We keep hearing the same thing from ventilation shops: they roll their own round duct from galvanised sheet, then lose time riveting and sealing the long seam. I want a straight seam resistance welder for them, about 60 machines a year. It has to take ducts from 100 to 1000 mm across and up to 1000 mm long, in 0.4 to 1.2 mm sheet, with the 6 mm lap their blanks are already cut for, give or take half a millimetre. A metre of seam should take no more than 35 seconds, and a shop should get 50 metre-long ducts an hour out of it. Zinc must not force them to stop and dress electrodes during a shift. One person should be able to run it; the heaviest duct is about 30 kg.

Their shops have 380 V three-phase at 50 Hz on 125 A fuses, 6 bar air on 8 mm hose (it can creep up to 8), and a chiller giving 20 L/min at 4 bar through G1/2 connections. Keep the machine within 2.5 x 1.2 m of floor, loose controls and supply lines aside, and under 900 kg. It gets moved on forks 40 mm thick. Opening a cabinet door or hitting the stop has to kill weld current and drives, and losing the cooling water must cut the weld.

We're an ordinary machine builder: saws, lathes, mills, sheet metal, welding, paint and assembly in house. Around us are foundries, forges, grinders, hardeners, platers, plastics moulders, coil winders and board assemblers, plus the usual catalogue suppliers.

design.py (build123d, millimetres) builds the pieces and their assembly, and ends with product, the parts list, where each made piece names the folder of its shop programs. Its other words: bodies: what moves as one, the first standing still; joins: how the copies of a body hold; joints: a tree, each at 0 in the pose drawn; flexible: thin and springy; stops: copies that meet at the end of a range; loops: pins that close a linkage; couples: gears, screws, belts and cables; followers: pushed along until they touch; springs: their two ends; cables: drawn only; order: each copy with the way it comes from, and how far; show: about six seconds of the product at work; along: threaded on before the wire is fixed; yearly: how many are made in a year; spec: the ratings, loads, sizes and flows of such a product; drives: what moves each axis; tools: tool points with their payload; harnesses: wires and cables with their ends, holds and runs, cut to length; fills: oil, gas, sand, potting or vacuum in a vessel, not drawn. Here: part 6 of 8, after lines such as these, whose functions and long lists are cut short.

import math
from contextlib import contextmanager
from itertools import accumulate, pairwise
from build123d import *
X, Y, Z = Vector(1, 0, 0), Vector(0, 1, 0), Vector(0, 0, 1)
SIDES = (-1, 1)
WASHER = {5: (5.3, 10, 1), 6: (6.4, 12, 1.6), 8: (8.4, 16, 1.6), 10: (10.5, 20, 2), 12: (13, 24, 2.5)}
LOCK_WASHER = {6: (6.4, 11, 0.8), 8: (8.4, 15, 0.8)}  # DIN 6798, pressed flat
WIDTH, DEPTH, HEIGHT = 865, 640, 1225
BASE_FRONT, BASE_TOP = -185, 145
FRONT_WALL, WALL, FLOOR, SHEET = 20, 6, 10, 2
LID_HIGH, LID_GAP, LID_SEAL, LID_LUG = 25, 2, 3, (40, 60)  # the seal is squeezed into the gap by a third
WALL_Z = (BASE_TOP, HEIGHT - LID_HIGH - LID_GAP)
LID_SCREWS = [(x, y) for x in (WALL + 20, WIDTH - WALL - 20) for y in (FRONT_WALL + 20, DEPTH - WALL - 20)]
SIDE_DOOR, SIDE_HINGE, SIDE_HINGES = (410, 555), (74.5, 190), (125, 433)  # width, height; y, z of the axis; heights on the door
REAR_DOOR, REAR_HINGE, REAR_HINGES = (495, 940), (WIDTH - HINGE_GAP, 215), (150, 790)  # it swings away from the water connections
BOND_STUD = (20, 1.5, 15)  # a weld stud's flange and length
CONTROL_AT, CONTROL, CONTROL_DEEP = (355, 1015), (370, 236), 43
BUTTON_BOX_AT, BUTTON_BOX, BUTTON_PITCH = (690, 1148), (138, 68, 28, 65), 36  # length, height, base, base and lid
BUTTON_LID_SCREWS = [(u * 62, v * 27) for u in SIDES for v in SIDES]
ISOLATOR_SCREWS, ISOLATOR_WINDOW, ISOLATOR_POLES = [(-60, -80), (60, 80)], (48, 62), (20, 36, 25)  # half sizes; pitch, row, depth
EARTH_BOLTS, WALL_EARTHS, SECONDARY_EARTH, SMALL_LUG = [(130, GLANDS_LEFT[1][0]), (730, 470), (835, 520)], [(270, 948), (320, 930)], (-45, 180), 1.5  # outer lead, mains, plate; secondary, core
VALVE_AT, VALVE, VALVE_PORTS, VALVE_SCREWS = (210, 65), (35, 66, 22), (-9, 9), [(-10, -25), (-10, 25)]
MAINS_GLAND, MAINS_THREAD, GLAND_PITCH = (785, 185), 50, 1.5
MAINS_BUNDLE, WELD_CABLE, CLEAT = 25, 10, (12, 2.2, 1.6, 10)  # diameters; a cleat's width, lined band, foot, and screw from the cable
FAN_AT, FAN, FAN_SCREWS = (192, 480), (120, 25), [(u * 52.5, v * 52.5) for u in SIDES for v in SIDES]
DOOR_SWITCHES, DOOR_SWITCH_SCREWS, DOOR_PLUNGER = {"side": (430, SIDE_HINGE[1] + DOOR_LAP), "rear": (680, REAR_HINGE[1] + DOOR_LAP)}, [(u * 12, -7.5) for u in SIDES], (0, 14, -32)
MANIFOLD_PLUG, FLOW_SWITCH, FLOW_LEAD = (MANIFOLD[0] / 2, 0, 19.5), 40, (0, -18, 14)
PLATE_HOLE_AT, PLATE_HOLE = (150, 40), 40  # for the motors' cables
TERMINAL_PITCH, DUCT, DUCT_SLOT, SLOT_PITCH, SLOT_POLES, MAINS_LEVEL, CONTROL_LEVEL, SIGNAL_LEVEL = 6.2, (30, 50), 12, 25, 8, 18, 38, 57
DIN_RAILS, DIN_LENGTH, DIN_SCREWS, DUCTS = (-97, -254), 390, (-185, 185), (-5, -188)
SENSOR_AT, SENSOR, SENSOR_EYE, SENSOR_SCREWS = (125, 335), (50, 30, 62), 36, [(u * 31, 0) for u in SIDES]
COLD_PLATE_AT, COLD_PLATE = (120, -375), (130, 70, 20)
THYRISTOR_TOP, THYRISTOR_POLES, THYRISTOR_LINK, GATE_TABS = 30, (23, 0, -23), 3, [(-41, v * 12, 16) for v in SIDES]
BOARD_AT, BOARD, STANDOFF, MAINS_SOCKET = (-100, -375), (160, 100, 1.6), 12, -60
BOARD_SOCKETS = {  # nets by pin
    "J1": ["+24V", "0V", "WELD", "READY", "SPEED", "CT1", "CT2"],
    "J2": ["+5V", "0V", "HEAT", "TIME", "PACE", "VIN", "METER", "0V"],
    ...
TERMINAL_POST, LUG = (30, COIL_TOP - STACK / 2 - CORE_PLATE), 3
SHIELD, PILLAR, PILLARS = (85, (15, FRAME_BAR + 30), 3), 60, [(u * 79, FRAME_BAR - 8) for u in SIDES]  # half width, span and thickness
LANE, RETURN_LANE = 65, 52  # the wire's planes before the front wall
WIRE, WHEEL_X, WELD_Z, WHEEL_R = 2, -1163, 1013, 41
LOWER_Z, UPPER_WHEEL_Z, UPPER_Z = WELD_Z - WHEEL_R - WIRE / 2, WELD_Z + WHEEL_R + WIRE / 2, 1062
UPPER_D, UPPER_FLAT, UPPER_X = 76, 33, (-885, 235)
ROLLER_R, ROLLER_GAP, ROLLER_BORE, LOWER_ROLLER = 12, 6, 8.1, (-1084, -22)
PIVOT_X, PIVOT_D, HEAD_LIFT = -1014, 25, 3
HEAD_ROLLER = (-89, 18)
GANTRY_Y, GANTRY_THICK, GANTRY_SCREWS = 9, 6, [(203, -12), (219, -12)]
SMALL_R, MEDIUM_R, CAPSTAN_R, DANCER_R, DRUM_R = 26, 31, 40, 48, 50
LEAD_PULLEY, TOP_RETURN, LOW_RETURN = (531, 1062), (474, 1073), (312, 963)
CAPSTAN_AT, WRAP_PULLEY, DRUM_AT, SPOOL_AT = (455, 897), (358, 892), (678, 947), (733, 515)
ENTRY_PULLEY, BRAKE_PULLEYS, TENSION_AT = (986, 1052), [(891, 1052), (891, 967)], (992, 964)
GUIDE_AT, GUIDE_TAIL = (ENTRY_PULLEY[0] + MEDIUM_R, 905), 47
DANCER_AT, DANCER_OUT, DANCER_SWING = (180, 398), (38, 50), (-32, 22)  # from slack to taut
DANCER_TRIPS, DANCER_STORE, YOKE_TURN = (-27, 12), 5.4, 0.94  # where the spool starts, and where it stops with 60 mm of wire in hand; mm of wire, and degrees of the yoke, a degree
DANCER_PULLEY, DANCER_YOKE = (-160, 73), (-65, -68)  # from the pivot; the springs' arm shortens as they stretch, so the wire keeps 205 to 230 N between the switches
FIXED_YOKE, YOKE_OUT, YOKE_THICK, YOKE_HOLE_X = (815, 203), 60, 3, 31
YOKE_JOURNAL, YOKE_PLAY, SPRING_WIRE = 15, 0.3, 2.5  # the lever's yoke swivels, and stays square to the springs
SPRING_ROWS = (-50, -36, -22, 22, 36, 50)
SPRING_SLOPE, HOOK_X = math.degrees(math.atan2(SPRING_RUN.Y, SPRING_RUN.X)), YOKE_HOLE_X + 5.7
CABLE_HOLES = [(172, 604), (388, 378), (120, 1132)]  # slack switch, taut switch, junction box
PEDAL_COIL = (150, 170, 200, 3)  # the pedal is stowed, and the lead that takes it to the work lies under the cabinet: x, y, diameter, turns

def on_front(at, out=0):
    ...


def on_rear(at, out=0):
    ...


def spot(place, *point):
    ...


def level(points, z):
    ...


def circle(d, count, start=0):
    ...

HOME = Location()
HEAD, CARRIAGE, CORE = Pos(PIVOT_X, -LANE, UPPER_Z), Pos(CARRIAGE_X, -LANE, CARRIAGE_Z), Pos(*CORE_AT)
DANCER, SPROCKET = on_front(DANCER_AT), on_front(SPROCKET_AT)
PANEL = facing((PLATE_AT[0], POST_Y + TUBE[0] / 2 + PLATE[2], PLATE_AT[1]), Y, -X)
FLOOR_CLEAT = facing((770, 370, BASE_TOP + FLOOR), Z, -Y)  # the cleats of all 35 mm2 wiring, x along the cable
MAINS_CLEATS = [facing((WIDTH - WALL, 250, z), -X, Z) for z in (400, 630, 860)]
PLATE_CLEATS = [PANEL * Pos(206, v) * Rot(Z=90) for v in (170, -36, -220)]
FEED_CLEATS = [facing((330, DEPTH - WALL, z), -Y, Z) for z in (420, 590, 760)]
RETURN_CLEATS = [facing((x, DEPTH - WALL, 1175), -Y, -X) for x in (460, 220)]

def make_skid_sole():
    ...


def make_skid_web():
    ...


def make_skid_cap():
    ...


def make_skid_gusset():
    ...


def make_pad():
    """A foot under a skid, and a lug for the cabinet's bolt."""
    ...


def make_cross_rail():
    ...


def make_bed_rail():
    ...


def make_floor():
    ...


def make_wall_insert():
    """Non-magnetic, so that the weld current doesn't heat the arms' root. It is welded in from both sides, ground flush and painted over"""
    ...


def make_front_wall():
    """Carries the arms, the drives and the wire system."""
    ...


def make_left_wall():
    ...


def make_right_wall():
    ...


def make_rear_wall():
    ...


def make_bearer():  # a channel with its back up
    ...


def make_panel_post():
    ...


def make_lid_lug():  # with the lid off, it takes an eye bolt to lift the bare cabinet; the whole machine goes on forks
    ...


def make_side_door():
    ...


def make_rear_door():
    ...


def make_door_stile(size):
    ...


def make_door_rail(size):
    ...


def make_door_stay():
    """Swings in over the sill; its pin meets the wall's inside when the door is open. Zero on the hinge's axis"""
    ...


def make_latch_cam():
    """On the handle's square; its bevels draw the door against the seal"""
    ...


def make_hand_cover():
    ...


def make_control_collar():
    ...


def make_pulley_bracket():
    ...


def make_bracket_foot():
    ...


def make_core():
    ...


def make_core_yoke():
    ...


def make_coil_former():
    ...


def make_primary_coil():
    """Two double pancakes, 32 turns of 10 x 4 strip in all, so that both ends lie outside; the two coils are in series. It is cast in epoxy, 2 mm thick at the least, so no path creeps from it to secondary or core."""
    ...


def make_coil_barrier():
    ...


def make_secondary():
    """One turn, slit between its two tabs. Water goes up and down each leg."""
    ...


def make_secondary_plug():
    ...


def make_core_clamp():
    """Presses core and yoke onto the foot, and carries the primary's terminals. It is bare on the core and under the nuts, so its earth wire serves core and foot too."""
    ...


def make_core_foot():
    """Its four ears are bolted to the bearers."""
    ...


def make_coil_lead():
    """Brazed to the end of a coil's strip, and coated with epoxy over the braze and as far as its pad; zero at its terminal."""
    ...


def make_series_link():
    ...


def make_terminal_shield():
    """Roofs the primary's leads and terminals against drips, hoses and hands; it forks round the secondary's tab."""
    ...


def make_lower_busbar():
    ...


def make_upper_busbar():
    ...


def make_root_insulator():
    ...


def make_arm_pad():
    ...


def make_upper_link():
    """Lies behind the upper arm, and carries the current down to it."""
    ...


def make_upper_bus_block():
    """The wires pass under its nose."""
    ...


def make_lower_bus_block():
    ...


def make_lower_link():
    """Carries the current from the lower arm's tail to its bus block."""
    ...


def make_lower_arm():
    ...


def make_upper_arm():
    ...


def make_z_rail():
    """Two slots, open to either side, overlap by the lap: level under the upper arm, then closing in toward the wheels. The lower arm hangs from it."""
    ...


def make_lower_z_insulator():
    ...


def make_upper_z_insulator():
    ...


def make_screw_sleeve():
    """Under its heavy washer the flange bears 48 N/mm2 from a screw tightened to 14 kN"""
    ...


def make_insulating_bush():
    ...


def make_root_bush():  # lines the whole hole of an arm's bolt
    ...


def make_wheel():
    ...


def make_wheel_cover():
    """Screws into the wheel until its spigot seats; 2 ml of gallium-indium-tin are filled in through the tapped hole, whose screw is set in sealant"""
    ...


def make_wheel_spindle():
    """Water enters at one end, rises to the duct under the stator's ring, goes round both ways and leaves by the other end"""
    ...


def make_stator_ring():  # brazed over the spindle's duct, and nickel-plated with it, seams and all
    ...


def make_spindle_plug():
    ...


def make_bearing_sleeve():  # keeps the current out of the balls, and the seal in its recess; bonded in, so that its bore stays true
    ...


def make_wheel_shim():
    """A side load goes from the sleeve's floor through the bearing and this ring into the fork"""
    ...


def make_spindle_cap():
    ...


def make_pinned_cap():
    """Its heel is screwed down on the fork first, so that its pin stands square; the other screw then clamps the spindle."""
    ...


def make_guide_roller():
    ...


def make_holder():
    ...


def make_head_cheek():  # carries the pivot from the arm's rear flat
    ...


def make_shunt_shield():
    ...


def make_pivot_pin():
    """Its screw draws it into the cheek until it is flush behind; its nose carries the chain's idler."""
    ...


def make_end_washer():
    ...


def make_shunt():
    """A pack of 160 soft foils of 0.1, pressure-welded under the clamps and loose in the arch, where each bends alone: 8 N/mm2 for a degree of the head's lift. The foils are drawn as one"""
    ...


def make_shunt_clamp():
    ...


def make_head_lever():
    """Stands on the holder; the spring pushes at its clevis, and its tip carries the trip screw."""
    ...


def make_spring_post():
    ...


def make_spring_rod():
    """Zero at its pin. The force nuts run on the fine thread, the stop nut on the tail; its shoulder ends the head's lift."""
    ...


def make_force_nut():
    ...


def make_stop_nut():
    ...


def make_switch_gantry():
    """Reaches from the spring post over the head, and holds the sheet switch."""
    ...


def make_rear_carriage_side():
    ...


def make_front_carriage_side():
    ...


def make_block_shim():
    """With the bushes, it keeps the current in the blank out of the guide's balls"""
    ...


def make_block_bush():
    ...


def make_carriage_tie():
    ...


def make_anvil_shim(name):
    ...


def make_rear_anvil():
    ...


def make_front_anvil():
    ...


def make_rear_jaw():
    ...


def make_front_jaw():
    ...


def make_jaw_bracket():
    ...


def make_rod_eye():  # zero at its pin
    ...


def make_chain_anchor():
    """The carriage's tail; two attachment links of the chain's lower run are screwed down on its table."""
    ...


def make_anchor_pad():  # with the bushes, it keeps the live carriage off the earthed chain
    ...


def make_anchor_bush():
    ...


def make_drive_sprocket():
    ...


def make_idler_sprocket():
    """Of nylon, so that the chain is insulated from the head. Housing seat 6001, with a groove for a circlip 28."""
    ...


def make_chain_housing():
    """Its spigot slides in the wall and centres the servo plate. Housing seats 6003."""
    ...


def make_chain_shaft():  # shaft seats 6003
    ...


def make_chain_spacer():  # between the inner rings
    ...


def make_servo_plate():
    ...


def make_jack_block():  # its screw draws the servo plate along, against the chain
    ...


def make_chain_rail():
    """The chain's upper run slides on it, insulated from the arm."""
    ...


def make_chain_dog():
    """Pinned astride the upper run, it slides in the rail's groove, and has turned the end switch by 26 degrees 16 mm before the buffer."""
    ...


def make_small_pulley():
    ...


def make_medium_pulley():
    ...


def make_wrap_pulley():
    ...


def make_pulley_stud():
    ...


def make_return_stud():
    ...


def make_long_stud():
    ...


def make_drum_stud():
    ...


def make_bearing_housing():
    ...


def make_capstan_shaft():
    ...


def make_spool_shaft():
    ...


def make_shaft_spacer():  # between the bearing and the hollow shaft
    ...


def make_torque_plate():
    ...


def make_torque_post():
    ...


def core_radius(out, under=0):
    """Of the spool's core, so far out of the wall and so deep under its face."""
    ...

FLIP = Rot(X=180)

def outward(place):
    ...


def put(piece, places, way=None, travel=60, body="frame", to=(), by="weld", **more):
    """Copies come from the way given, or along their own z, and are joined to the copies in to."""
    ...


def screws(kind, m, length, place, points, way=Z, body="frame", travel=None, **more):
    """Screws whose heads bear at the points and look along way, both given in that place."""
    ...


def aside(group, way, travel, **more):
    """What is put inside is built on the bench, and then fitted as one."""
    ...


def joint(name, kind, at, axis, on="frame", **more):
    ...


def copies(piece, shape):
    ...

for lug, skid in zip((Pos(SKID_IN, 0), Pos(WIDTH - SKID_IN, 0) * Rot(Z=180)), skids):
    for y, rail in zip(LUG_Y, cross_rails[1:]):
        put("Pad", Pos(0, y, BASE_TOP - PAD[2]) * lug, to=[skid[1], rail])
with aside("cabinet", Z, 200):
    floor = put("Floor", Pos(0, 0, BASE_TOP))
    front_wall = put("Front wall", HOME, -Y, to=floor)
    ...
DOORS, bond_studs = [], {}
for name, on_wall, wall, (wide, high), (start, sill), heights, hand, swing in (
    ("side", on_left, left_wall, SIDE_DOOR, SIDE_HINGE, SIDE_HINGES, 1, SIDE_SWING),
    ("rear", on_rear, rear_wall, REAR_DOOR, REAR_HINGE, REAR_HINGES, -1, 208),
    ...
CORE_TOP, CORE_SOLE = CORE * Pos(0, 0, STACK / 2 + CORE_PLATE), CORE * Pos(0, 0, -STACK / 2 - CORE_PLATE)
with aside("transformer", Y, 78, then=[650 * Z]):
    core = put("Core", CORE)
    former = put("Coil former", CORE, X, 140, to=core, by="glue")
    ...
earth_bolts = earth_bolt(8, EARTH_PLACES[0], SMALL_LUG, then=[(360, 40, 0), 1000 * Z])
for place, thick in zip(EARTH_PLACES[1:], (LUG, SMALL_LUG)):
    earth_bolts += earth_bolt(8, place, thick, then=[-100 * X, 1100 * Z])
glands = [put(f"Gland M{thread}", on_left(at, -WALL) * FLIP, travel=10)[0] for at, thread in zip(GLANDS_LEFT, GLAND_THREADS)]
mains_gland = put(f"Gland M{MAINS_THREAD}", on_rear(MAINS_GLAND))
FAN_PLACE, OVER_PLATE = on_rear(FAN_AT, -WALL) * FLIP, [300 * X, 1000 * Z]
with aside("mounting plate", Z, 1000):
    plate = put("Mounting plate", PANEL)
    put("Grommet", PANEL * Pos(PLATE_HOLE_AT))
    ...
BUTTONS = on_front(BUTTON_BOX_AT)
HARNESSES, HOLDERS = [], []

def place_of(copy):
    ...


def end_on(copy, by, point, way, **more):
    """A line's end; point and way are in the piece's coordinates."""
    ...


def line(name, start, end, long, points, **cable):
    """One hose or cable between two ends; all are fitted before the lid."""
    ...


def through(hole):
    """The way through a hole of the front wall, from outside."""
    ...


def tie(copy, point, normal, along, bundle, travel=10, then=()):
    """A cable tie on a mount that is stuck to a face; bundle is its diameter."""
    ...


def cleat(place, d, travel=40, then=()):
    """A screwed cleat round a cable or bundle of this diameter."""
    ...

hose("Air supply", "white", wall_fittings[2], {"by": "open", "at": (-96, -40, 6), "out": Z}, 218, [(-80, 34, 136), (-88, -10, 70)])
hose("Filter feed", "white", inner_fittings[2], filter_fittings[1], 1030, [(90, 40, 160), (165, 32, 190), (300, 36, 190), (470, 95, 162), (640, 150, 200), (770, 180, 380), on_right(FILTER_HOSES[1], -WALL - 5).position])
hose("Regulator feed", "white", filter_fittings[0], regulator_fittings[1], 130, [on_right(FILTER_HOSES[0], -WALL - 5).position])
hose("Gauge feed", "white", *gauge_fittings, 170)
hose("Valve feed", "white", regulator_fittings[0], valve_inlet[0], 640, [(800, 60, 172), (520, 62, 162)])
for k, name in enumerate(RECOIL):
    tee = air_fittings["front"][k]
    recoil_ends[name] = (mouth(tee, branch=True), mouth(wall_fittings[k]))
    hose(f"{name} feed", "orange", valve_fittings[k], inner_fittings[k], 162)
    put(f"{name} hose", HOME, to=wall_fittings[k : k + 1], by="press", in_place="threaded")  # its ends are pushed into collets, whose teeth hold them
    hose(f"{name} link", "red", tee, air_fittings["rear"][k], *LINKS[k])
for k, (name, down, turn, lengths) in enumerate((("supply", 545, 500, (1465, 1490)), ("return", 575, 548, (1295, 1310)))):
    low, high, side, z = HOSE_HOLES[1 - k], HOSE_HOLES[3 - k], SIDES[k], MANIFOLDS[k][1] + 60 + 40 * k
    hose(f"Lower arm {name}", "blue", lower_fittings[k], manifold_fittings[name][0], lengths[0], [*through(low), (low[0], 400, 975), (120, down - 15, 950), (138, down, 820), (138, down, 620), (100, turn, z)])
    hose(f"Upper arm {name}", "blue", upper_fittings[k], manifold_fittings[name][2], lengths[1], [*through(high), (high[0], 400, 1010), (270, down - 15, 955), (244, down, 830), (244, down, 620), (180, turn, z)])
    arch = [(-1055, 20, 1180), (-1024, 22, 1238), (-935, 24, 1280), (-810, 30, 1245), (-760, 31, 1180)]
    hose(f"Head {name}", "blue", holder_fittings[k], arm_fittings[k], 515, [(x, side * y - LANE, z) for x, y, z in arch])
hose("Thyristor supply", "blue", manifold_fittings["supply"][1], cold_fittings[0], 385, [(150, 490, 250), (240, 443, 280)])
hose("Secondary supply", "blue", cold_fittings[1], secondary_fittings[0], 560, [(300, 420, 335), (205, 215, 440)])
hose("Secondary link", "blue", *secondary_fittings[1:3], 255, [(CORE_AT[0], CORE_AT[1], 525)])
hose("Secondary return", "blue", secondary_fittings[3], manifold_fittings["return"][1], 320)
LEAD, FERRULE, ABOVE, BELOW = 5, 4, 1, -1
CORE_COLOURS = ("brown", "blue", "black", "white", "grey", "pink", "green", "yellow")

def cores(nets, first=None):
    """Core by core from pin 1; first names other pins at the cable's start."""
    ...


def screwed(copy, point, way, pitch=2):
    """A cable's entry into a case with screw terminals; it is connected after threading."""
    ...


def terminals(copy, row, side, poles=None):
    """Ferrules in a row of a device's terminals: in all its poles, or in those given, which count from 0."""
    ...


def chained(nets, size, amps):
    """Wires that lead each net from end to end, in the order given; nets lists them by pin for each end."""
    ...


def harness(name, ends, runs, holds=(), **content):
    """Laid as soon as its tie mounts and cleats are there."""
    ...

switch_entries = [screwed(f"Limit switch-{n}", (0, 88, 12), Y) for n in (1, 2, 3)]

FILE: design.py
line("End switch lead", switch_entries[2], screwed("Junction box-1", (8, 21, 12), Y), 198, [(313, -80, 1146), (272, -78, 1166), (200, -82, 1168)], kind="white 2x0.5 cable", d=LEAD, cores=cores(["+24V", "END"]))
COOLING = ["PERMIT", "FLOW1", "FLOW2", "FLOW3", "HOT"]  # from the controller through the flow switches and the thermal switch to the cooling relay
SIGNALS = {  # strip and first terminal, nets, colour, far end
    **{f"flow {n}": (1, 6 + 2 * n, COOLING[n - 1 : n + 1], "black", end_on(f"Flow switch-{n}", "lead", FLOW_LEAD, -Y)) for n in (1, 2, 3)},
    "valve": (1, 14, ["CLAMP", "0V", "RELEASE"], "black", screwed("Jaw valve-1", (28, VALVE[1] / 2 + 32, VALVE[2] / 2), Y)),
    "fan": (1, 17, ["+24V", "0V"], "black", end_on("Fan-1", "lead", (-FAN[0] / 2, 40, FAN[1] / 2), -X)),
    "pedal": (1, 19, ["+24V", "PEDAL"], "black", screwed("Pedal case-1", (0, 180, 35), Y)),
    "thermal": (1, 21, COOLING[3:], "black", end_on(thermal_switch[0], "spade 6.3", (0, 0, 14), Z, row=Y, pitch=10)),
    "rear door": (2, 0, ["LOOP4", "LOOP3"], "black", screwed("Door switch-2", DOOR_PLUNGER, -Z)),
    "sheet": (2, 2, ["+24V", "SHEET"], "black", screwed("Sheet switch-1", (-14, 0, -24.6), -Z)),
    "end": (2, 4, ["+24V", "END"], "black", screwed("Junction box-1", (-18, 8, 10), -X)),
    "slack": (2, 6, ["+24V", "SLACK"], "white", switch_entries[0]),
    "side door": (2, 8, ["LOOP3", "LOOP2"], "black", screwed("Door switch-1", DOOR_PLUNGER, -Z)),
    "taut": (2, 10, ["+24V", "TAUT"], "white", switch_entries[1]),
    "air": (2, 12, ["+24V", "AIR"], "black", screwed("Air gauge-1", (0, -22, -35), -Y)),
    "buttons": (2, 16, ["LOOP2", "LOOP1", "RESET", "START", "+24V"], "grey", {"by": "strip", "at": spot(BUTTONS, 0, 0, -FRONT_WALL), "along": -Y}),
}
BUTTON_NETS = {"buttons": SIGNALS["buttons"][2], "reset": ["+24V", "RESET"], "start": ["+24V", "START"], "stop": ["LOOP1", "LOOP2"]}
KNOB_NETS = {"panel": BOARD_SOCKETS["J2"][:5], **{f"knob {n}": ["0V", net, "+5V"] for n, net in enumerate(BOARD_SOCKETS["J2"][2:5], 1)}}
ARM_BACK, INNER_FLOOR = UPPER_FLAT - LANE, BASE_TOP + FLOOR
pedal_coil = [(PEDAL_COIL[0] + u, PEDAL_COIL[1] + v, LEAD + k) for k, (u, v) in enumerate(circle(PEDAL_COIL[2], 6, -60) * PEDAL_COIL[3])][:-1]

holds = {
    "gantry": {"tie": "Switch gantry-1", "at": spot(HEAD, 128, GANTRY_Y + GANTRY_THICK + 2.7, 256), "along": X},
    "leg": {"tie": "Switch gantry-1", "at": spot(HEAD, 180, GANTRY_Y + GANTRY_THICK + 2.7, 203), "along": (0.55, 0, -0.84)},
    "post": tie("Spring post-1", spot(HEAD, 208, 22, 95), Y, -Z, LEAD),
    **{f"arm {k}": tie("Upper arm-1", (x, ARM_BACK, UPPER_Z), Y, X, LEAD) for k, x in enumerate((-620, -380, -140))},
    "head gland": {"by": glands[2], "at": spot(place_of(glands[2]), 0, 0, 10), "along": X},
    "pedal gland": {"by": glands[0], "at": spot(place_of(glands[0]), 0, 0, 10), "along": X},
    "high": tie("Front wall-1", (40, FRONT_WALL, 900), Y, -Z, 10, 100),
    "low": tie("Front wall-1", (40, FRONT_WALL, 620), Y, -Z, 14, 100),
    "left": tie("Front wall-1", (240, FRONT_WALL, 500), Y, X, 15),
    "right": tie("Front wall-1", (450, FRONT_WALL, 310), Y, -Z, 18, 240),
    "floor": tie("Floor-1", (592, 320, INNER_FLOOR), Z, Y, 22),
    "plate": tie("Mounting plate-1", spot(PANEL, 18, -410, 0), Y, Z, 25, 160),
    "middle": tie("Floor-1", (360, 235, INNER_FLOOR), Z, X, 11),
    "side": tie("Left wall-1", (WALL, 250, 850), X, -Y, 11),
    "rear": tie("Rear wall-1", (380, DEPTH - WALL, 200), -Y, X, 13, 30, [100 * X, 1100 * Z]),
    "vent": tie("Rear wall-1", (300, DEPTH - WALL, 385), -Y, -Z, LEAD, 20, OVER_PLATE),
    "manifold": tie("Rear wall-1", (265, DEPTH - WALL, 285), -Y, X, 11, 20, OVER_PLATE),
    "gauge": tie("Floor-1", (720, 190, INNER_FLOOR), Z, Vector(-0.8, 0.6, 0), LEAD, 60, [(-230, 75, 0), 1100 * Z]),
    "back": tie("Floor-1", (520, 580, INNER_FLOOR), Z, Vector(0.8, -0.6, 0), 13),
    "corner": tie("Floor-1", (160, 180, INNER_FLOOR), Z, Vector(0.8, 0.6, 0), LEAD, 60, [(330, 85, 0), 1100 * Z]),
    "sill": tie("Floor-1", (180, 350, INNER_FLOOR), Z, Vector(0.6, -0.8, 0), LEAD, 60, [(310, -85, 0), 1100 * Z]),
    **{f"front {k}": tie("Front wall-1", (x, FRONT_WALL, z), Y, -Z, 7, 240) for k, (x, z) in enumerate(((620, 1020), (595, 790), (570, 580)))},
}
buttons = []
with aside("buttons", -Y, 60):  # the lid is wired, and then shut
    put("Button lid", BUTTONS * Pos(0, 0, BUTTON_BOX[2]))
    for k, piece in enumerate(("Push button", "Push button", "Stop button"), -1):
        buttons += put(piece, BUTTONS * Pos(k * BUTTON_PITCH, 0, BUTTON_BOX[3]))
        put("Ring nut", BUTTONS * Pos(k * BUTTON_PITCH, 0, BUTTON_BOX[3] - 3) * FLIP)
screws("Cap screw", 4, 40, BUTTONS, level(BUTTON_LID_SCREWS, BUTTON_BOX[3] - 4))
harness(
    "Signals",
    {
        **{name: end for name, (*_, end) in SIGNALS.items()},
        **{f"{name} terminals": terminals(f"Terminal strip-{strip}", 0, BELOW, range(first, first + len(nets))) for name, (strip, first, nets, *_) in SIGNALS.items()},
        **{name: screwed(copy, (0, 0, -36), -Z, 6) for name, copy in zip(("start", "reset", "stop"), buttons)},
        **{f"knob {n}": screwed(f"Setting knob-{n}", (0, 0, -36), -Z, 5) for n in (1, 2, 3)},
        "meter": screwed("Current meter-1", (0, -22.5, -62), -Y, 5),
        "panel": {"by": "strip", "at": (35, CONTROL_AT[0], 915), "along": Z},
        "board": {"board": "Weld board-1", "ref": "J2"},
    },
    [
        ["sheet", 292, *[spot(HEAD, *point) for point in ((-64, 10, 175), (-11, 24, 150), (29, 24, 165), (95, 16, 240))], "gantry", 78, "leg", 116, "post", 250, (-780, -16, 1108), (-700, -12, 1104), (-660, -20, 1076), "arm 0"],
        ["arm 0", 242, "arm 1", 242, "arm 2", 190, "head gland", 205, (60, 66, 1020), "high"],
        ["end", 420, (122, -62, 1132), *through(CABLE_HOLES[2]), (95, 85, 1090), (45, 50, 980), "high", 284, "low"],
        {"via": ["low", 265, "left", 325, "right", 395, (520, 190, 190), "floor", 215, (592, 430, 190), "plate"], "cover": "ties"},
        ["slack", 225, *through(CABLE_HOLES[0]), (180, 55, 540), "left"],
        ["taut", 200, *through(CABLE_HOLES[1]), (425, 55, 365), "right"],
        ["pedal", 2585, (56, -22, 150), (70, -20, 60), *pedal_coil, (36, -12, 60), (28, -10, 135), (-4, -8, 160), (-30, 30, 141), (-36, 75, 143), (-30, 102, 168), "pedal gland", 175, "corner", 215, "middle", 268, (540, 250, 165), "floor"],
        ["valve", 190, "middle"],
        ["side door", 185, "sill", 228, (270, 260, 160), "middle"],
        ["rear door", 240, (630, 520, 200), "plate"],
        ["fan", 85, "vent", 226, (330, 622, 230), "rear", 163, "back", 220, "plate"],
        *[[f"flow {n}", long, (x, 592, 283), "manifold"] for n, x, long in ((1, 135, 195), (2, 170, 155), (3, 205, 120))],
        ["manifold", 160, (320, 612, 255), "rear"],
        ["air", 160, "gauge", 200, "floor"],
        ["buttons", 185, (670, 60, 1120), "front 0", 234, "front 1", 214, "front 2", 315, (480, 32, 420), "right"],
        *[["buttons", long, name] for name, long in (("start", 112), ("reset", 98), ("stop", 112))],
        ["board", 250, (700, 445, 195), (620, 400, 170), "floor"],
        ["panel", 145, "side", 370, (20, 90, 780), "low"],
        ["thermal", 220, (90, 325, 915), "side"],
        *[["panel", long, name] for name, long in (("knob 1", 125), ("knob 2", 95), ("knob 3", 125), ("meter", 120))],
        *[["plate", long, f"{name} terminals"] for name, long in zip(SIGNALS, (175, 168, 160, 155, 150, 145, 136, 142, 146, 152, 158, 165, 172, 182, 205))],
    ],
    holds,
    cables=[
        *[{"kind": f"{colour} {len(nets)}x0.5 cable", "from": name, "to": f"{name} terminals", "cores": cores(nets)} for name, (*_, nets, colour, _) in SIGNALS.items()],
        {"kind": "grey 8x0.25 screened cable", "from": "board", "to": "panel", "cores": cores(BOARD_SOCKETS["J2"])},
    ],
    wires=[
        *chained(BUTTON_NETS, lambda net: f"0.5 mm2 {CORE_COLOURS[BUTTON_NETS['buttons'].index(net)]}", 0.1),
        *chained(KNOB_NETS, lambda net: f"0.25 mm2 {CORE_COLOURS[KNOB_NETS['panel'].index(net)]}", 0.01),
        *[[net, f"panel.{5 + pin}", f"meter.{pin}", f"0.25 mm2 {CORE_COLOURS[4 + pin]}", 0.05] for pin, net in enumerate(BOARD_SOCKETS["J2"][5:], 1)],
    ],
)

# Motors
POWER = [("U", "brown"), ("V", "black"), ("W", "grey"), ("PE", "green-yellow")]
ENCODER = [("5V", "red"), ("0V", "black"), ("D+", "blue"), ("D-", "white")]
MOTOR_LINES = {  # drive and its row of terminals, length to the breakout; motor's end, length from the breakout; cores
    "capstan": (("Inverter-2", 2), 250, end_on("Worm gearmotor-1", "lead", (50, -150, -108), -Z), 170, POWER),
    "spool": (("Inverter-1", 2), 350, end_on("Worm gearmotor-2", "lead", (88, -150, -90), X), 285, POWER),
    "servo": (("Servo amplifier-1", 2), 190, end_on("Servo gearmotor-1", "lead", (6, 36, -178), -Z), 455, POWER),
    "encoder": (("Servo amplifier-1", 3), 185, end_on("Servo gearmotor-1", "lead", (-6, 36, -178), -Z), 460, ENCODER),
}
motors = {
    "name": "Motors",
    "after": "Pedal case-1",
    "ends": {},
    "holds": {"drives": {"at": spot(PANEL, *PLATE_HOLE_AT, 40), "along": -Y}, "motors": {"at": spot(PANEL, *PLATE_HOLE_AT, -70), "along": -Y}},
    "runs": [{"via": ["drives", 110, "motors"], "cover": "ties"}],
    "cables": [],
}
for name, (drive, near, motor, far, leads) in MOTOR_LINES.items():
    kind, d, amps = ("4x0.75", 6.9, 1.6) if leads is POWER else ("4x0.25", 5.2, 0.2)
    motors["ends"] |= {name: motor, f"{name} drive": terminals(*drive, BELOW)}
    motors["runs"] += [[f"{name} drive", near, "drives"], ["motors", far, name]]
    pinning = [[net if net == "PE" else f"{name} {net}", str(pin), str(pin), colour, amps] for pin, (net, colour) in enumerate(leads, 1)]
    motors["cables"].append({"kind": f"{kind} screened cable", "d": d, "from": f"{name} drive", "to": name, "cores": pinning})
HARNESSES.append(motors)

# Power and earth
PHASES, WELD_AMPS = {"N": "blue", "L1": "brown", "L2": "black", "L3": "grey"}, 74


def lug(bolt, thick, out):
    """A ring terminal under a bolt's head."""
    return {**end_on(bolt, f"ring {bolt.split()[2].split('x')[0]}", (0, 0, -thick), Z), "out": out, "row": outward(place_of(bolt))}


def on_panel(*points):
    return [spot(PANEL, *point) for point in points]


def panel_tie(u, v, bundle):
    return tie("Mounting plate-1", spot(PANEL, u, v, 0), Y, Z, bundle, 150)


def heavy(stage, phases=PHASES):
    """35 mm2 from end a to end b, pole by pole; the weld draws on L1 and L2."""
    return [[f"{stage}{phase}", f"a.{pin}", f"b.{pin}", f"35 mm2 {PHASES[phase]}", WELD_AMPS if phase in ("L1", "L2") else 5] for pin, phase in enumerate(phases, 1)]


isolator_in, isolator_out = (end_on("Isolator-1", "ferrule", (0, side * ISOLATOR_POLES[1], ISOLATOR_POLES[2]), -Z, row=Y, pitch=ISOLATOR_POLES[0], fitted_in_place=True) for side in SIDES)
holds = {
    "gland": {"by": mains_gland[0], "at": on_rear(MAINS_GLAND, 15).position, "along": -Y},
    "floor": cleat(FLOOR_CLEAT, MAINS_BUNDLE),
    **{f"wall {k}": cleat(place, MAINS_BUNDLE) for k, place in enumerate(MAINS_CLEATS)},
}
harness(
    "Mains",
    {"supply": {"by": "open", "at": (MAINS_GLAND[0], 960, 20), "out": (0, -0.87, 0.5)}, "a": {"by": "strip", "at": on_rear(MAINS_GLAND, -40).position, "along": -Y}, "b": isolator_in, "earth": lug(earth_bolts[1], LUG, Y)},
    [
        ["supply", 365, "gland", 56, "a", 175, (750, 545, 205), "earth"],
        {"via": ["a", 235, "floor", 330, (810, 260, 220), "wall 0", 232, "wall 1", 232, "wall 2", 305, (790, 180, 1000), "b"], "cover": "orange sleeve"},  # live with the isolator off
    ],
    holds,
    cables=[{"kind": "black 5x35 cable", "from": "supply", "to": "a", "cores": [[net, str(pin), str(pin), colour, WELD_AMPS * (net in ("L1", "L2"))] for pin, (net, colour) in enumerate((PHASES | {"PE": "green-yellow"}).items(), 1)]}],
    wires=[*heavy(""), ["PE", "a.5", "earth.1", "35 mm2 green-yellow"]],
)
harness("Feeder", {"a": isolator_out, "b": terminals("Main breaker-1", 0, ABOVE)}, [{"via": ["a", 500, (790, 165, 1135), (760, 270, 1160), (760, 410, 1185), "b"], "cover": "ties"}], wires=heavy(1))
harness("Weld feed", {"a": terminals("Main breaker-1", 0, BELOW, (1, 2)), "b": terminals("Contactor-1", 0, BELOW, (1, 0))}, [["a", 185, *on_panel((-95, 208, 65)), "b"]], wires=heavy(2, ("L1", "L2")))
harness(
    "Drive tap",
    {"a": terminals("Main breaker-1", 1, BELOW), "b": terminals("Drive breaker-1", 0, ABOVE)},
    [{"via": ["a", 135, *on_panel((-196, 222, MAINS_LEVEL)), "tap", 268, *on_panel((-206, 50, 55), (-165, 5, 66)), "b"], "cover": "ties"}],
    {"tap": panel_tie(-208, 160, 18)},
    wires=[[f"2{phase}", f"a.{pin}", f"b.{pin}", f"16 mm2 flex {colour}", 5] for pin, (phase, colour) in enumerate(PHASES.items(), 1)],
)
holds = {f"edge {k}": cleat(place, WELD_CABLE, 150) for k, place in enumerate(PLATE_CLEATS)}
harness(
    "Thyristor feed",
    {"a": terminals("Contactor-1", 0, ABOVE, [1]), "b": lug(thyristor_bolts[0], LUG, -X)},
    [["a", 490, *on_panel((50, 465, 70), (SENSOR_AT[0], 400, SENSOR_EYE), (SENSOR_AT[0], 300, SENSOR_EYE)), "edge 0", 207, "edge 1", 185, "edge 2", 205, *on_panel((212, -330, 50)), "b"]],
    holds,
    wires=heavy(4, ["L1"]),
)
holds = {f"wall {k}": cleat(place, WELD_CABLE, 30, OVER_PLATE) for k, place in enumerate(FEED_CLEATS)}
harness(
    "Primary feed",
    {"a": lug(thyristor_bolts[1], LUG, (-0.7, 0, -0.7)), "b": lug(primary_bolts[3], LUG, (0.7, 0.7, 0))},
    [["a", 315, (405, 510, 265), (343, 585, 320), "wall 0", 171, "wall 1", 171, "wall 2", 245, (316, 576, 885), "b"]],
    holds,
    wires=heavy(5, ["L1"]),
)
holds = {f"wall {k}": cleat(place, WELD_CABLE) for k, place in enumerate(RETURN_CLEATS)}
harness(
    "Primary return",
    {"a": terminals("Contactor-1", 0, ABOVE, [0]), "b": lug(primary_bolts[0], LUG, (-0.7, 0.7, 0))},
    [["a", 285, (620, 570, 1175), "wall 0", 242, "wall 1", 440, (75, 590, 1080), (68, 568, 955), "b"]],
    holds,
    wires=heavy(4, ["L2"]),
)
put("Terminal shield", CORE_TOP * Pos(0, 0, PILLAR), travel=10, then=[82 * Y, 320 * Z])
screws("Button screw", 4, 8, CORE_TOP, level(PILLARS, PILLAR + SHIELD[2]))
for name, way, long, bight in (("side", -Z, 210, (45, 110, 390)), ("rear", Z, 245, (815, 590, 990))):
    ends = {end: {**end_on(stud, "ring M6", (0, 0, BOND_STUD[1]), Z), "out": out, "row": outward(place_of(stud))} for end, stud, out in zip("ab", bond_studs[name], (way, -way))}
    harness(f"{name.title()} door earth", ends, [["a", long, bight, "b"]], wires=[["PE", "a.1", "b.1", "6 mm2 flex green-yellow"]])
harness("Plate earth", {"a": terminals("Earth terminals-1", 0, BELOW, [0]), "b": lug(earth_bolts[2], SMALL_LUG, -Y)}, [["a", 280, *on_panel((-200, -340, 22), (-215, -460, 25)), "b"]], wires=[["PE", "a.1", "b.1", "16 mm2 green-yellow"]])
harness("Secondary earth", {"a": lug(secondary_earth[0], SMALL_LUG, -Y), "b": lug(secondary_earth[1], SMALL_LUG, -X)}, [["a", 270, (202, 90, 948), "b"]], wires=[["PE", "a.1", "b.1", "16 mm2 green-yellow"]])
harness("Core earth", {"a": lug(core_earth[0], SMALL_LUG, (0.7, -0.7, 0)), "b": lug(core_earth[1], SMALL_LUG, -Z)}, [["a", 225, (345, 85, 840), "b"]], wires=[["PE", "a.1", "b.1", "16 mm2 flex green-yellow"]])
harness(
    "Earth lead",
    {"bolt": lug(earth_bolts[0], SMALL_LUG, -X), "rod": {"by": "open", "at": (-100, 252, 8), "out": (0.5, 0, 0.87)}},
    [["bolt", 108, "gland", 225, (-40, 230, 145), (-62, 241, 83), "rod"]],
    {"gland": {"by": glands[1], "at": spot(place_of(glands[1]), 0, 0, 10), "along": X}},
    wires=[["PE", "bolt.1", "rod.1", "16 mm2 black"]],
)


# The mounting plate: mains wires lie low in the ducts, control wires high. Pulses, bus and analogue signals run in screened cables,
# and those for the drives cross over the ducts
def screened(kind, start, end, nets):
    """A cable for those of the nets, listed by pin for each end, that its start has."""
    pinning = [[net, str(pin), str(nets[end].index(net) + 1), "bare" if net.endswith("SCREEN") else colour, 0.02] for pin, (net, colour) in enumerate(zip(nets[start], CORE_COLOURS), 1) if net]
    return {"kind": kind, "from": start, "to": end, "cores": pinning}


def loom(name, z, link, ends, wires, leads, holds, corner=0, **cables):
    """Each end enters the nearer duct by the nearest slot, or by its lead of points and ties; the ducts are joined round their ends at link.
    corner is the length that a stiff trunk saves at each bend."""
    stations, runs = {v: {} for v in DUCTS}, []
    for end, place in ends.items():
        u, v, _ = leads[end][-1] if end in leads else spot(PANEL.inverse(), *place["at"])
        u, duct = SLOT_PITCH * round(u / SLOT_PITCH), min(DUCTS, key=lambda d: abs(d - v))
        stations[duct].setdefault(u, []).append([end, *leads.get(end, []), (u, duct + math.copysign(DUCT[0] / 2, v - duct), z)])
    trunk = {f"duct {n} slot {u // SLOT_PITCH + 8}": (u, v, z) for n, (v, way) in enumerate(zip(DUCTS, (link, -link)), 1) for u in sorted(stations[v], key=lambda u: u * way)}
    ways = [way + [stop] for stop, (u, v, _) in trunk.items() for way in stations[v][u]]
    ways += [[a, *[(link, v, z) for v in DUCTS if trunk[a][1] != trunk[b][1]], b] for a, b in pairwise(trunk)]
    for stop, point in trunk.items():
        first, second, *others = [way for way in ways if stop in way]
        if others:
            holds[stop] = {"at": spot(PANEL, *point), "along": X}
        else:
            ways.remove(second)
            first[-1:] = [point, *(second if second[0] == stop else second[::-1])[1:]]
    for way in ways:
        for start, end in pairwise(k for k, stop in enumerate(way) if isinstance(stop, str)):
            a, b, points = way[start], way[end], on_panel(*way[start + 1 : end])
            route = [(ends | holds)[a]["at"], *points, (ends | holds)[b]["at"]]
            long = round(sum((p - q).length for p, q in pairwise(route))) - FERRULE * (a in ends) - corner * len(points) * (a in trunk and b in trunk and trunk[a][1] != trunk[b][1])
            runs.append({"via": [a, long, *points, b], "dressed": True, **({"cover": "ties"} if long > 200 else {})})
    harness(name, ends, runs, holds, wires=wires, **cables)


def groups(rows):
    """Rows of terminals, with their nets by pole, as many as share a slot of the duct: the ends, and the nets at their pins."""
    ends, nets = {}, {}
    for (copy, row, side), names in rows.items():
        for first in range(0, len(names), SLOT_POLES):
            if poles := [k for k, net in enumerate(names) if net and first <= k < first + SLOT_POLES]:
                end = f"{copy} {'above' if side == ABOVE else 'below'} {first + 1}"
                ends[end], nets[end] = terminals(copy, row, side, poles), [names[k] for k in poles]
    return ends, nets


ends, nets = groups({
    ("Drive breaker-1", 0, BELOW): ["3N", "6L1", "6L2", "6L3"],
    ("Drive contactor-1", 0, BELOW): ["6L1", "6L2", "6L3"],
    ("Drive contactor-1", 0, ABOVE): ["3L1", "3L2", "3L3"],
    ("Control supply-1", 0, BELOW): ["6L3", "3N", "PE"],
    ("Safety relay-1", 1, BELOW): ["6L3"],
    ("Safety relay-1", 1, ABOVE): ["7L3"],
    ("Cooling relay-1", 0, ABOVE): ["7L3", "8L3"],
    **{(f"Inverter-{n}", 0, BELOW): ["3L1", "3L2", "3L3", "PE"] for n in (1, 2)},
    ("Servo amplifier-1", 0, BELOW): ["3L3", "3N", "PE"],
    ("Contactor-1", 1, BELOW): ["8L3", "3N"],
})
earthed = [f"{end}.{len(names)}" for end, names in nets.items() if "PE" in names]
nets = {"board": BOARD_SOCKETS["J3"]} | {end: [net for net in names if net != "PE"] for end, names in nets.items()}
loom(
    "Drive supply",
    MAINS_LEVEL,
    -210,
    {**ends, "board": {"board": "Weld board-1", "ref": "J3", "at": spot(board, MAINS_SOCKET, BOARD[1] / 2, 6)}, "earth": terminals("Earth terminals-1", 0, ABOVE)},
    [
        *chained(nets, lambda net: f"1.5 mm2 {PHASES[net[1:]]}", 4),
        *[["PE", f"earth.{pin}", end, "1.5 mm2 green-yellow"] for pin, end in enumerate(earthed, 1)],
    ],
    {"Contactor-1 below 1": [(-20, 228, MAINS_LEVEL), (75, 228, MAINS_LEVEL), "coil", (75, 40, MAINS_LEVEL)], "board": [(-146, -280, MAINS_LEVEL), (-146, -225, MAINS_LEVEL)]},
    {"coil": panel_tie(75, 160, 7)},
)

STRIPS = {1: ["", *BOARD_SOCKETS["J1"][::-1], *[""] * 16], 2: [""] * 24}
for strip, first, names, *_ in SIGNALS.values():
    for pole, net in enumerate(names, first):
        STRIPS[strip][pole] = "" if net in STRIPS[strip] and net in ("+24V", "0V", STRIPS[strip][pole - 1]) else net  # jumper bars feed the others
ends, nets = groups({
    ("Contactor-1", 2, BELOW): ["RESET2", "RESET3"],
    ("Servo amplifier-1", 1, BELOW): ["ENABLE", "", "", "0V", "LIMIT", "SERVO"],
    ("Inverter-2", 1, BELOW): ["ENABLE", "CAPSTAN", "", "0V", "+24V", "WIRE"],
    ("Inverter-1", 1, BELOW): ["ENABLE", "SPOOL", "", "0V", "+24V", "WINDER"],
    ("Drive contactor-1", 1, ABOVE): ["DRIVES", "0V"],
    ("Drive contactor-1", 1, BELOW): ["RESET", "RESET2"],
    ("Control supply-1", 1, ABOVE): ["", "+24V", "0V"],
    ("Safety relay-1", 0, ABOVE): ["+24V", "0V", "DRIVES", "ENABLE"],
    ("Safety relay-1", 0, BELOW): ["LOOP1", "LOOP4", "RESET3"],
    ("Cooling relay-1", 0, BELOW): ["0V", "HOT"],
    ("Sequence controller-1", 0, ABOVE): ["+24V", "0V", "ENABLE", "SPOOL", "CAPSTAN", "", "", "", "LIMIT", "SERVO", "", "", "WIRE", "WINDER"],
    ("Sequence controller-1", 0, BELOW): ["WELD", "READY", "SPEED", "HOT", "FLOW1", "FLOW2", "FLOW3", "PEDAL", "CLAMP", "RELEASE", "SHEET", "END", "SLACK", "TAUT", "START", "AIR", "PERMIT"],
    **{(f"Terminal strip-{n}", 0, ABOVE): STRIPS[n] for n in (2, 1)},
})
loom(
    "Control",
    CONTROL_LEVEL,
    205,
    {**ends, "sensor": end_on("Current transformer-1", "ferrule", (-SENSOR[0] / 2, 0, MAINS_LEVEL), -X, row=Z, pitch=6)},
    chained(nets, lambda net: "0.5 mm2 white" if net == "0V" else "0.5 mm2 violet", 0.5),
    {
        "Contactor-1 below 1": [(-20, 232, CONTROL_LEVEL), (100, 236, CONTROL_LEVEL), "mirror lead", (100, 40, CONTROL_LEVEL)],
        "sensor": [(80, SENSOR_AT[1], MAINS_LEVEL), (80, 300, MAINS_LEVEL), "sensor lead", (116, 40, CONTROL_LEVEL)],
    },
    {"mirror lead": panel_tie(100, 180, 4), "sensor lead": panel_tie(125, 190, 4)},
    corner=7,
    cables=[screened("grey 2x0.14 screened twisted cable", "sensor", "Terminal strip-1 above 1", {**nets, "sensor": ["CT1", "CT2"]})],
)
for v, duct in zip(DUCTS, ducts):
    put("Duct cover", PANEL * Pos(0, v), to=[duct], by="snap", travel=120)
for name, drive, first, names, long, points in (
    ("Feed reference", ("Inverter-2", 3), 0, ["FEED", "FEED0", "FEED SCREEN"], 180, [(15, -4, SIGNAL_LEVEL)]),
    ("Servo signals", ("Servo amplifier-1", 4), 6, ["STEP+", "STEP-", "DIR+", "DIR-", "BUS+", "BUS-", "SERVO SCREEN"], 140, []),
):
    ends = {"controller": terminals("Sequence controller-1", 1, ABOVE, range(first, first + len(names))), "drive": terminals(*drive, BELOW)}
    cable = screened(f"grey {len(names) - 1}x0.14 screened twisted-pair cable", *ends, dict.fromkeys(ends, names))
    harness(name, ends, [["controller", long, *on_panel(*points), "drive"]], after=f"Duct cover-{len(DUCTS)}", cables=[cable])
harness(
    "Board lead",
    {"board": {"board": "Weld board-1", "ref": "J1"}, "strip": terminals("Terminal strip-1", 0, BELOW, range(7, 0, -1))},
    [["board", 44, "strip"]],
    wires=chained({end: BOARD_SOCKETS["J1"] for end in ("board", "strip")}, lambda net: "0.5 mm2 white" if net == "0V" else "0.5 mm2 violet", 0.1),
)
for n, (socket, tabs) in enumerate(zip(("J4", "J5"), GATE_TABS[::-1]), 1):
    harness(
        f"Gate lead {n}",
        {"board": {"board": "Weld board-1", "ref": socket, "keyed": "coding pins"}, "gate": end_on("Thyristor module-1", "spade 2.8", tabs, Z, row=X, pitch=5)},
        [{"via": ["board", 150, *on_panel((20, COLD_PLATE_AT[1] + 2 * tabs[1], 70)), "gate"], "cover": "twisted"}],
        wires=chained({end: BOARD_SOCKETS[socket] for end in ("board", "gate")}, lambda net: f"0.5 mm2 600 V {'yellow' if 'G' in net else 'red'}", 0.1),
    )

put("Lid seal", Pos(WIDTH / 2, DEPTH / 2, WALL_Z[1]), to=front_wall + rear_wall + left_wall + right_wall, by="glue")
put("Lid", Pos(WIDTH / 2, DEPTH / 2, HEIGHT - LID_HIGH))
put("Lock washer M8", [Pos(x, y, HEIGHT) for x, y in LID_SCREWS])  # their teeth earth the lid through its paint
screws("Button screw", 8, 16, HOME, level(LID_SCREWS, HEIGHT + LOCK_WASHER[8][2]))

# The dancer's springs
MOVING_YOKE = DANCER * Pos(*DANCER_YOKE, YOKE_OUT) * Rot(Z=SPRING_SLOPE)
YOKES = (("Yoke spacer", MOVING_YOKE, 25, YOKE_PLAY, "dancer", "yoke"), ("Yoke post", on_front(FIXED_YOKE, YOKE_OUT) * Rot(Z=SPRING_SLOPE + 180), 80, 0, "frame", "frame"))
for piece, yoke, _, _, carrier, _ in YOKES:
    put(piece, yoke * Pos(0, 0, -YOKE_OUT), body=carrier)
with aside("spring pack", -Y, 30):
    for _, yoke, *_, body in YOKES:
        put("Spring yoke", yoke, body=body)
    stretch = spot(MOVING_YOKE, 1.5, 0, 0) - MOVING_YOKE.position  # what a spring gives as it is hooked in
    dancer_springs = put("Dancer spring", [MOVING_YOKE * Pos(HOOK_X, v, YOKE_THICK / 2) * Rot(Y=90) for v in SPRING_ROWS], -Y, aside={"Spring yoke-1": stretch, "Spring yoke-2": -stretch})
for _, yoke, long, play, carrier, _ in YOKES:
    put("Washer M10", yoke * Pos(0, 0, YOKE_THICK + play), body=carrier)
    screws("Hexagon bolt", 10, long, yoke, [(0, 0, YOKE_THICK + play + WASHER[10][2])], body=carrier)
joint("yoke", "hinge", MOVING_YOKE.position, -Y, "dancer", range=[end * YOKE_TURN for end in DANCER_SWING], holds_by="load")

# ---- The wire's way: joint, the body that carries it, its wheel, x and z, radius (negative if clockwise from the front), lane
WIRE_WAY = [
    ("entry pulley", "frame", "Medium pulley-1", ENTRY_PULLEY, MEDIUM_R, LANE),
    ("lower brake", "frame", "Medium pulley-3", BRAKE_PULLEYS[1], -MEDIUM_R, LANE),
    ("upper brake", "frame", "Medium pulley-2", BRAKE_PULLEYS[0], MEDIUM_R, LANE),
    ("lead pulley", "frame", "Small pulley-3", LEAD_PULLEY, SMALL_R, LANE),
    ("upper roller", "head", "Guide roller-2", (PIVOT_X + HEAD_ROLLER[0], UPPER_Z + HEAD_ROLLER[1]), ROLLER_R, LANE),
    ("upper wheel", "head", "Wheel-2", (WHEEL_X, UPPER_WHEEL_Z), -WHEEL_R, LANE),
    ("top return", "frame", "Small pulley-1", TOP_RETURN, -SMALL_R, RETURN_LANE),
    ("low return", "frame", "Small pulley-2", LOW_RETURN, -SMALL_R, RETURN_LANE),
    ("lower roller", "frame", "Guide roller-1", (LOWER_ROLLER[0], LOWER_Z + LOWER_ROLLER[1]), -ROLLER_R, LANE),
    ("lower wheel", "frame", "Wheel-1", (WHEEL_X, LOWER_Z), WHEEL_R, LANE),
    ("capstan", "frame", "Capstan ring-1", CAPSTAN_AT, -CAPSTAN_R, LANE),
    ("wrap pulley", "frame", "Wrap pulley-1", WRAP_PULLEY, CAPSTAN_R, LANE),
    ("dancer pulley", "dancer", "Dancer pulley-1", (DANCER_AT[0] + DANCER_PULLEY[0], DANCER_AT[1] + DANCER_PULLEY[1]), DANCER_R, LANE),
    ("lay drum", "frame", "Lay drum-1", DRUM_AT, -DRUM_R, LANE),
    ("spool", "frame", "Spool core-1", SPOOL_AT, core_radius(LANE, -WIRE / 2), LANE),
]
for name, on, _, at, _, lane in WIRE_WAY:
    joint(name, "hinge", on_front(at, lane).position, -Y, on)


def electrode_wire():
    """Places and headings from the guide tube to the spool's core: a tangent from each wheel to the next, and an arc round each."""
    headings = [math.pi / 2]
    for (*_, a, ra, _), (*_, b, rb, _) in pairwise(WIRE_WAY):
        headings.append(math.atan2(b[1] - a[1], b[0] - a[0]) - math.asin((rb - ra) / math.dist(a, b)))
    headings.append(math.pi)
    way = [["frame", (GUIDE_AT[0], -LANE, GUIDE_AT[1] - GUIDE_TAIL), Z]]
    for (_, on, _, (x, z), r, lane), (enter, leave) in zip(WIRE_WAY, pairwise(headings)):
        wrap = (leave - enter) % math.copysign(math.tau, r)
        count = math.ceil(abs(math.degrees(wrap)) / 30)
        for a in (enter + wrap * k / count for k in range(count + 1)):
            way.append([on, (x + r * math.sin(a), -lane, z - r * math.cos(a)), (math.cos(a), 0, math.sin(a))])
    return way


if __name__ == "__main__":
    assembly = Compound(children=[
        *copies("Skid sole", make_skid_sole()),  # Skid sole
        *copies("Skid web", make_skid_web()),  # Skid web
        *copies("Skid cap", make_skid_cap()),  # Skid cap
        *copies("Pad", make_pad()),  # Pad
        *copies("Skid gusset", make_skid_gusset()),  # Skid gusset
        *copies("Cross rail", make_cross_rail()),  # Cross rail
        *copies("Bed rail", make_bed_rail()),  # Bed rail
        *copies("Floor", make_floor()),  # Floor
        *copies("Front wall", make_front_wall()),  # Front wall
        *copies("Wall insert", make_wall_insert()),  # Wall insert
        *copies("Torque post", make_torque_post()),  # Torque post
        *copies("Bearer", make_bearer()),  # Bearer
        *copies("Panel post", make_panel_post()),  # Panel post
        *copies("Rear wall", make_rear_wall()),  # Rear wall
        *copies("Left wall", make_left_wall()),  # Left wall
        *copies("Right wall", make_right_wall()),  # Right wall
        *copies("Lid lug", make_lid_lug()),  # Lid lug
        *copies("Control collar", make_control_collar()),  # Control collar
        *copies("Side door", make_side_door()),  # Side door
        *copies("Rear door", make_rear_door()),  # Rear door
        *copies("Side door stile", make_door_stile(SIDE_DOOR)),  # Side door stile
        *copies("Side door rail", make_door_rail(SIDE_DOOR)),  # Side door rail
        *copies("Door stay", make_door_stay()),  # Door stay
        *copies("Rear door stile", make_door_stile(REAR_DOOR)),  # Rear door stile
        *copies("Rear door rail", make_door_rail(REAR_DOOR)),  # Rear door rail
        *copies("Hand cover", make_hand_cover()),  # Hand cover
        *copies("Latch cam", make_latch_cam()),  # Latch cam
        *copies("Bracket foot", make_bracket_foot()),  # Bracket foot
        *copies("Pulley bracket", make_pulley_bracket()),  # Pulley bracket
        *copies("Insulating bush", make_insulating_bush()),  # Insulating bush
        *copies("Pulley stud", make_pulley_stud()),  # Pulley stud
        *copies("Return stud", make_return_stud()),  # Return stud
        *copies("Drum stud", make_drum_stud()),  # Drum stud
        *copies("Long stud", make_long_stud()),  # Long stud
        *copies("Bearing housing", make_bearing_housing()),  # Bearing housing
        *copies("Capstan shaft", make_capstan_shaft()),  # Capstan shaft
        *copies("Shaft spacer", make_shaft_spacer()),  # Shaft spacer

        *copies("Torque plate", make_torque_plate()),  # Torque plate
        *copies("End washer", make_end_washer()),  # End washer
        *copies("Spool shaft", make_spool_shaft()),  # Spool shaft
        *copies("Chain housing", make_chain_housing()),  # Chain housing
        *copies("Chain shaft", make_chain_shaft()),  # Chain shaft
        *copies("Chain spacer", make_chain_spacer()),  # Chain spacer
        *copies("Servo plate", make_servo_plate()),  # Servo plate
        *copies("Jack block", make_jack_block()),  # Jack block
        *copies("Root insulator", make_root_insulator()),  # Root insulator
        *copies("Upper link", make_upper_link()),  # Upper link
        *copies("Upper bus block", make_upper_bus_block()),  # Upper bus block
        *copies("Arm pad", make_arm_pad()),  # Arm pad
        *copies("Lower arm", make_lower_arm()),  # Lower arm
        *copies("Lower link", make_lower_link()),  # Lower link
        *copies("Lower bus block", make_lower_bus_block()),  # Lower bus block
        *copies("Z-rail", make_z_rail()),  # Z-rail
        *copies("Lower Z insulator", make_lower_z_insulator()),  # Lower Z insulator
        *copies("Upper Z insulator", make_upper_z_insulator()),  # Upper Z insulator
        *copies("Upper arm", make_upper_arm()),  # Upper arm
        *copies("Screw sleeve", make_screw_sleeve()),  # Screw sleeve
        *copies("Root bush", make_root_bush()),  # Root bush
        *copies("Core", make_core()),  # Core
        *copies("Coil former", make_coil_former()),  # Coil former
        *copies("Coil barrier", make_coil_barrier()),  # Coil barrier
        *copies("Primary coil", make_primary_coil()),  # Primary coil
        *copies("Coil lead", make_coil_lead()),  # Coil lead
        *copies("Secondary", make_secondary()),  # Secondary
        *copies("Secondary plug", make_secondary_plug()),  # Secondary plug
        *copies("Core yoke", make_core_yoke()),  # Core yoke
        *copies("Core foot", make_core_foot()),  # Core foot
        *copies("Core clamp", make_core_clamp()),  # Core clamp
        *copies("Terminal shield", make_terminal_shield()),  # Terminal shield
        *copies("Series link", make_series_link()),  # Series link
        *copies("Lower busbar", make_lower_busbar()),  # Lower busbar
        *copies("Upper busbar", make_upper_busbar()),  # Upper busbar
        *copies("Front carriage side", make_front_carriage_side()),  # Front carriage side
        *copies("Front jaw", make_front_jaw()),  # Front jaw
        *copies("Rod eye", make_rod_eye()),  # Rod eye
        *copies("Jaw bracket", make_jaw_bracket()),  # Jaw bracket
        *copies("Front anvil", make_front_anvil()),  # Front anvil
        *copies("Rear carriage side", make_rear_carriage_side()),  # Rear carriage side
        *copies("Rear jaw", make_rear_jaw()),  # Rear jaw
        *copies("Rear anvil", make_rear_anvil()),  # Rear anvil
        *copies("Thick anvil shim", make_anvil_shim("Thick anvil shim")),  # Thick anvil shim
        *copies("Medium anvil shim", make_anvil_shim("Medium anvil shim")),  # Medium anvil shim
        *copies("Thin anvil shim", make_anvil_shim("Thin anvil shim")),  # Thin anvil shim
        *copies("Block shim", make_block_shim()),  # Block shim
        *copies("Block bush", make_block_bush()),  # Block bush
        *copies("Carriage tie", make_carriage_tie()),  # Carriage tie
        *copies("Guide roller", make_guide_roller()),  # Guide roller
        *copies("Wheel spindle", make_wheel_spindle()),  # Wheel spindle
        *copies("Stator ring", make_stator_ring()),  # Stator ring
        *copies("Spindle plug", make_spindle_plug()),  # Spindle plug
        *copies("Wheel", make_wheel()),  # Wheel
        *copies("Bearing sleeve", make_bearing_sleeve()),  # Bearing sleeve
        *copies("Wheel shim", make_wheel_shim()),  # Wheel shim
        *copies("Wheel cover", make_wheel_cover()),  # Wheel cover
        *copies("Spindle cap", make_spindle_cap()),  # Spindle cap
        *copies("Pinned cap", make_pinned_cap()),  # Pinned cap
        *copies("Head cheek", make_head_cheek()),  # Head cheek
        *copies("Holder", make_holder()),  # Holder
        *copies("Pivot pin", make_pivot_pin()),  # Pivot pin
        *copies("Shunt", make_shunt()),  # Shunt
        *copies("Shunt clamp", make_shunt_clamp()),  # Shunt clamp
        *copies("Shunt shield", make_shunt_shield()),  # Shunt shield
        *copies("Spring post", make_spring_post()),  # Spring post
        *copies("Spring rod", make_spring_rod()),  # Spring rod
        *copies("Force nut", make_force_nut()),  # Force nut
        *copies("Stop nut", make_stop_nut()),  # Stop nut
        *copies("Head lever", make_head_lever()),  # Head lever
        *copies("Switch gantry", make_switch_gantry()),  # Switch gantry
        *copies("Chain rail", make_chain_rail()),  # Chain rail
        *copies("Chain dog", make_chain_dog()),  # Chain dog
        *copies("Idler sprocket", make_idler_sprocket()),  # Idler sprocket
        *copies("Drive sprocket", make_drive_sprocket()),  # Drive sprocket
        *copies("Chain anchor", make_chain_anchor()),  # Chain anchor
        *copies("Anchor pad", make_anchor_pad()),  # Anchor pad
        *copies("Anchor bush", make_anchor_bush()),  # Anchor bush
        *copies("Small pulley", make_small_pulley()),  # Small pulley
        *copies("Wrap pulley", make_wrap_pulley()),  # Wrap pulley
        *copies("Medium pulley", make_medium_pulley()),  # Medium pulley
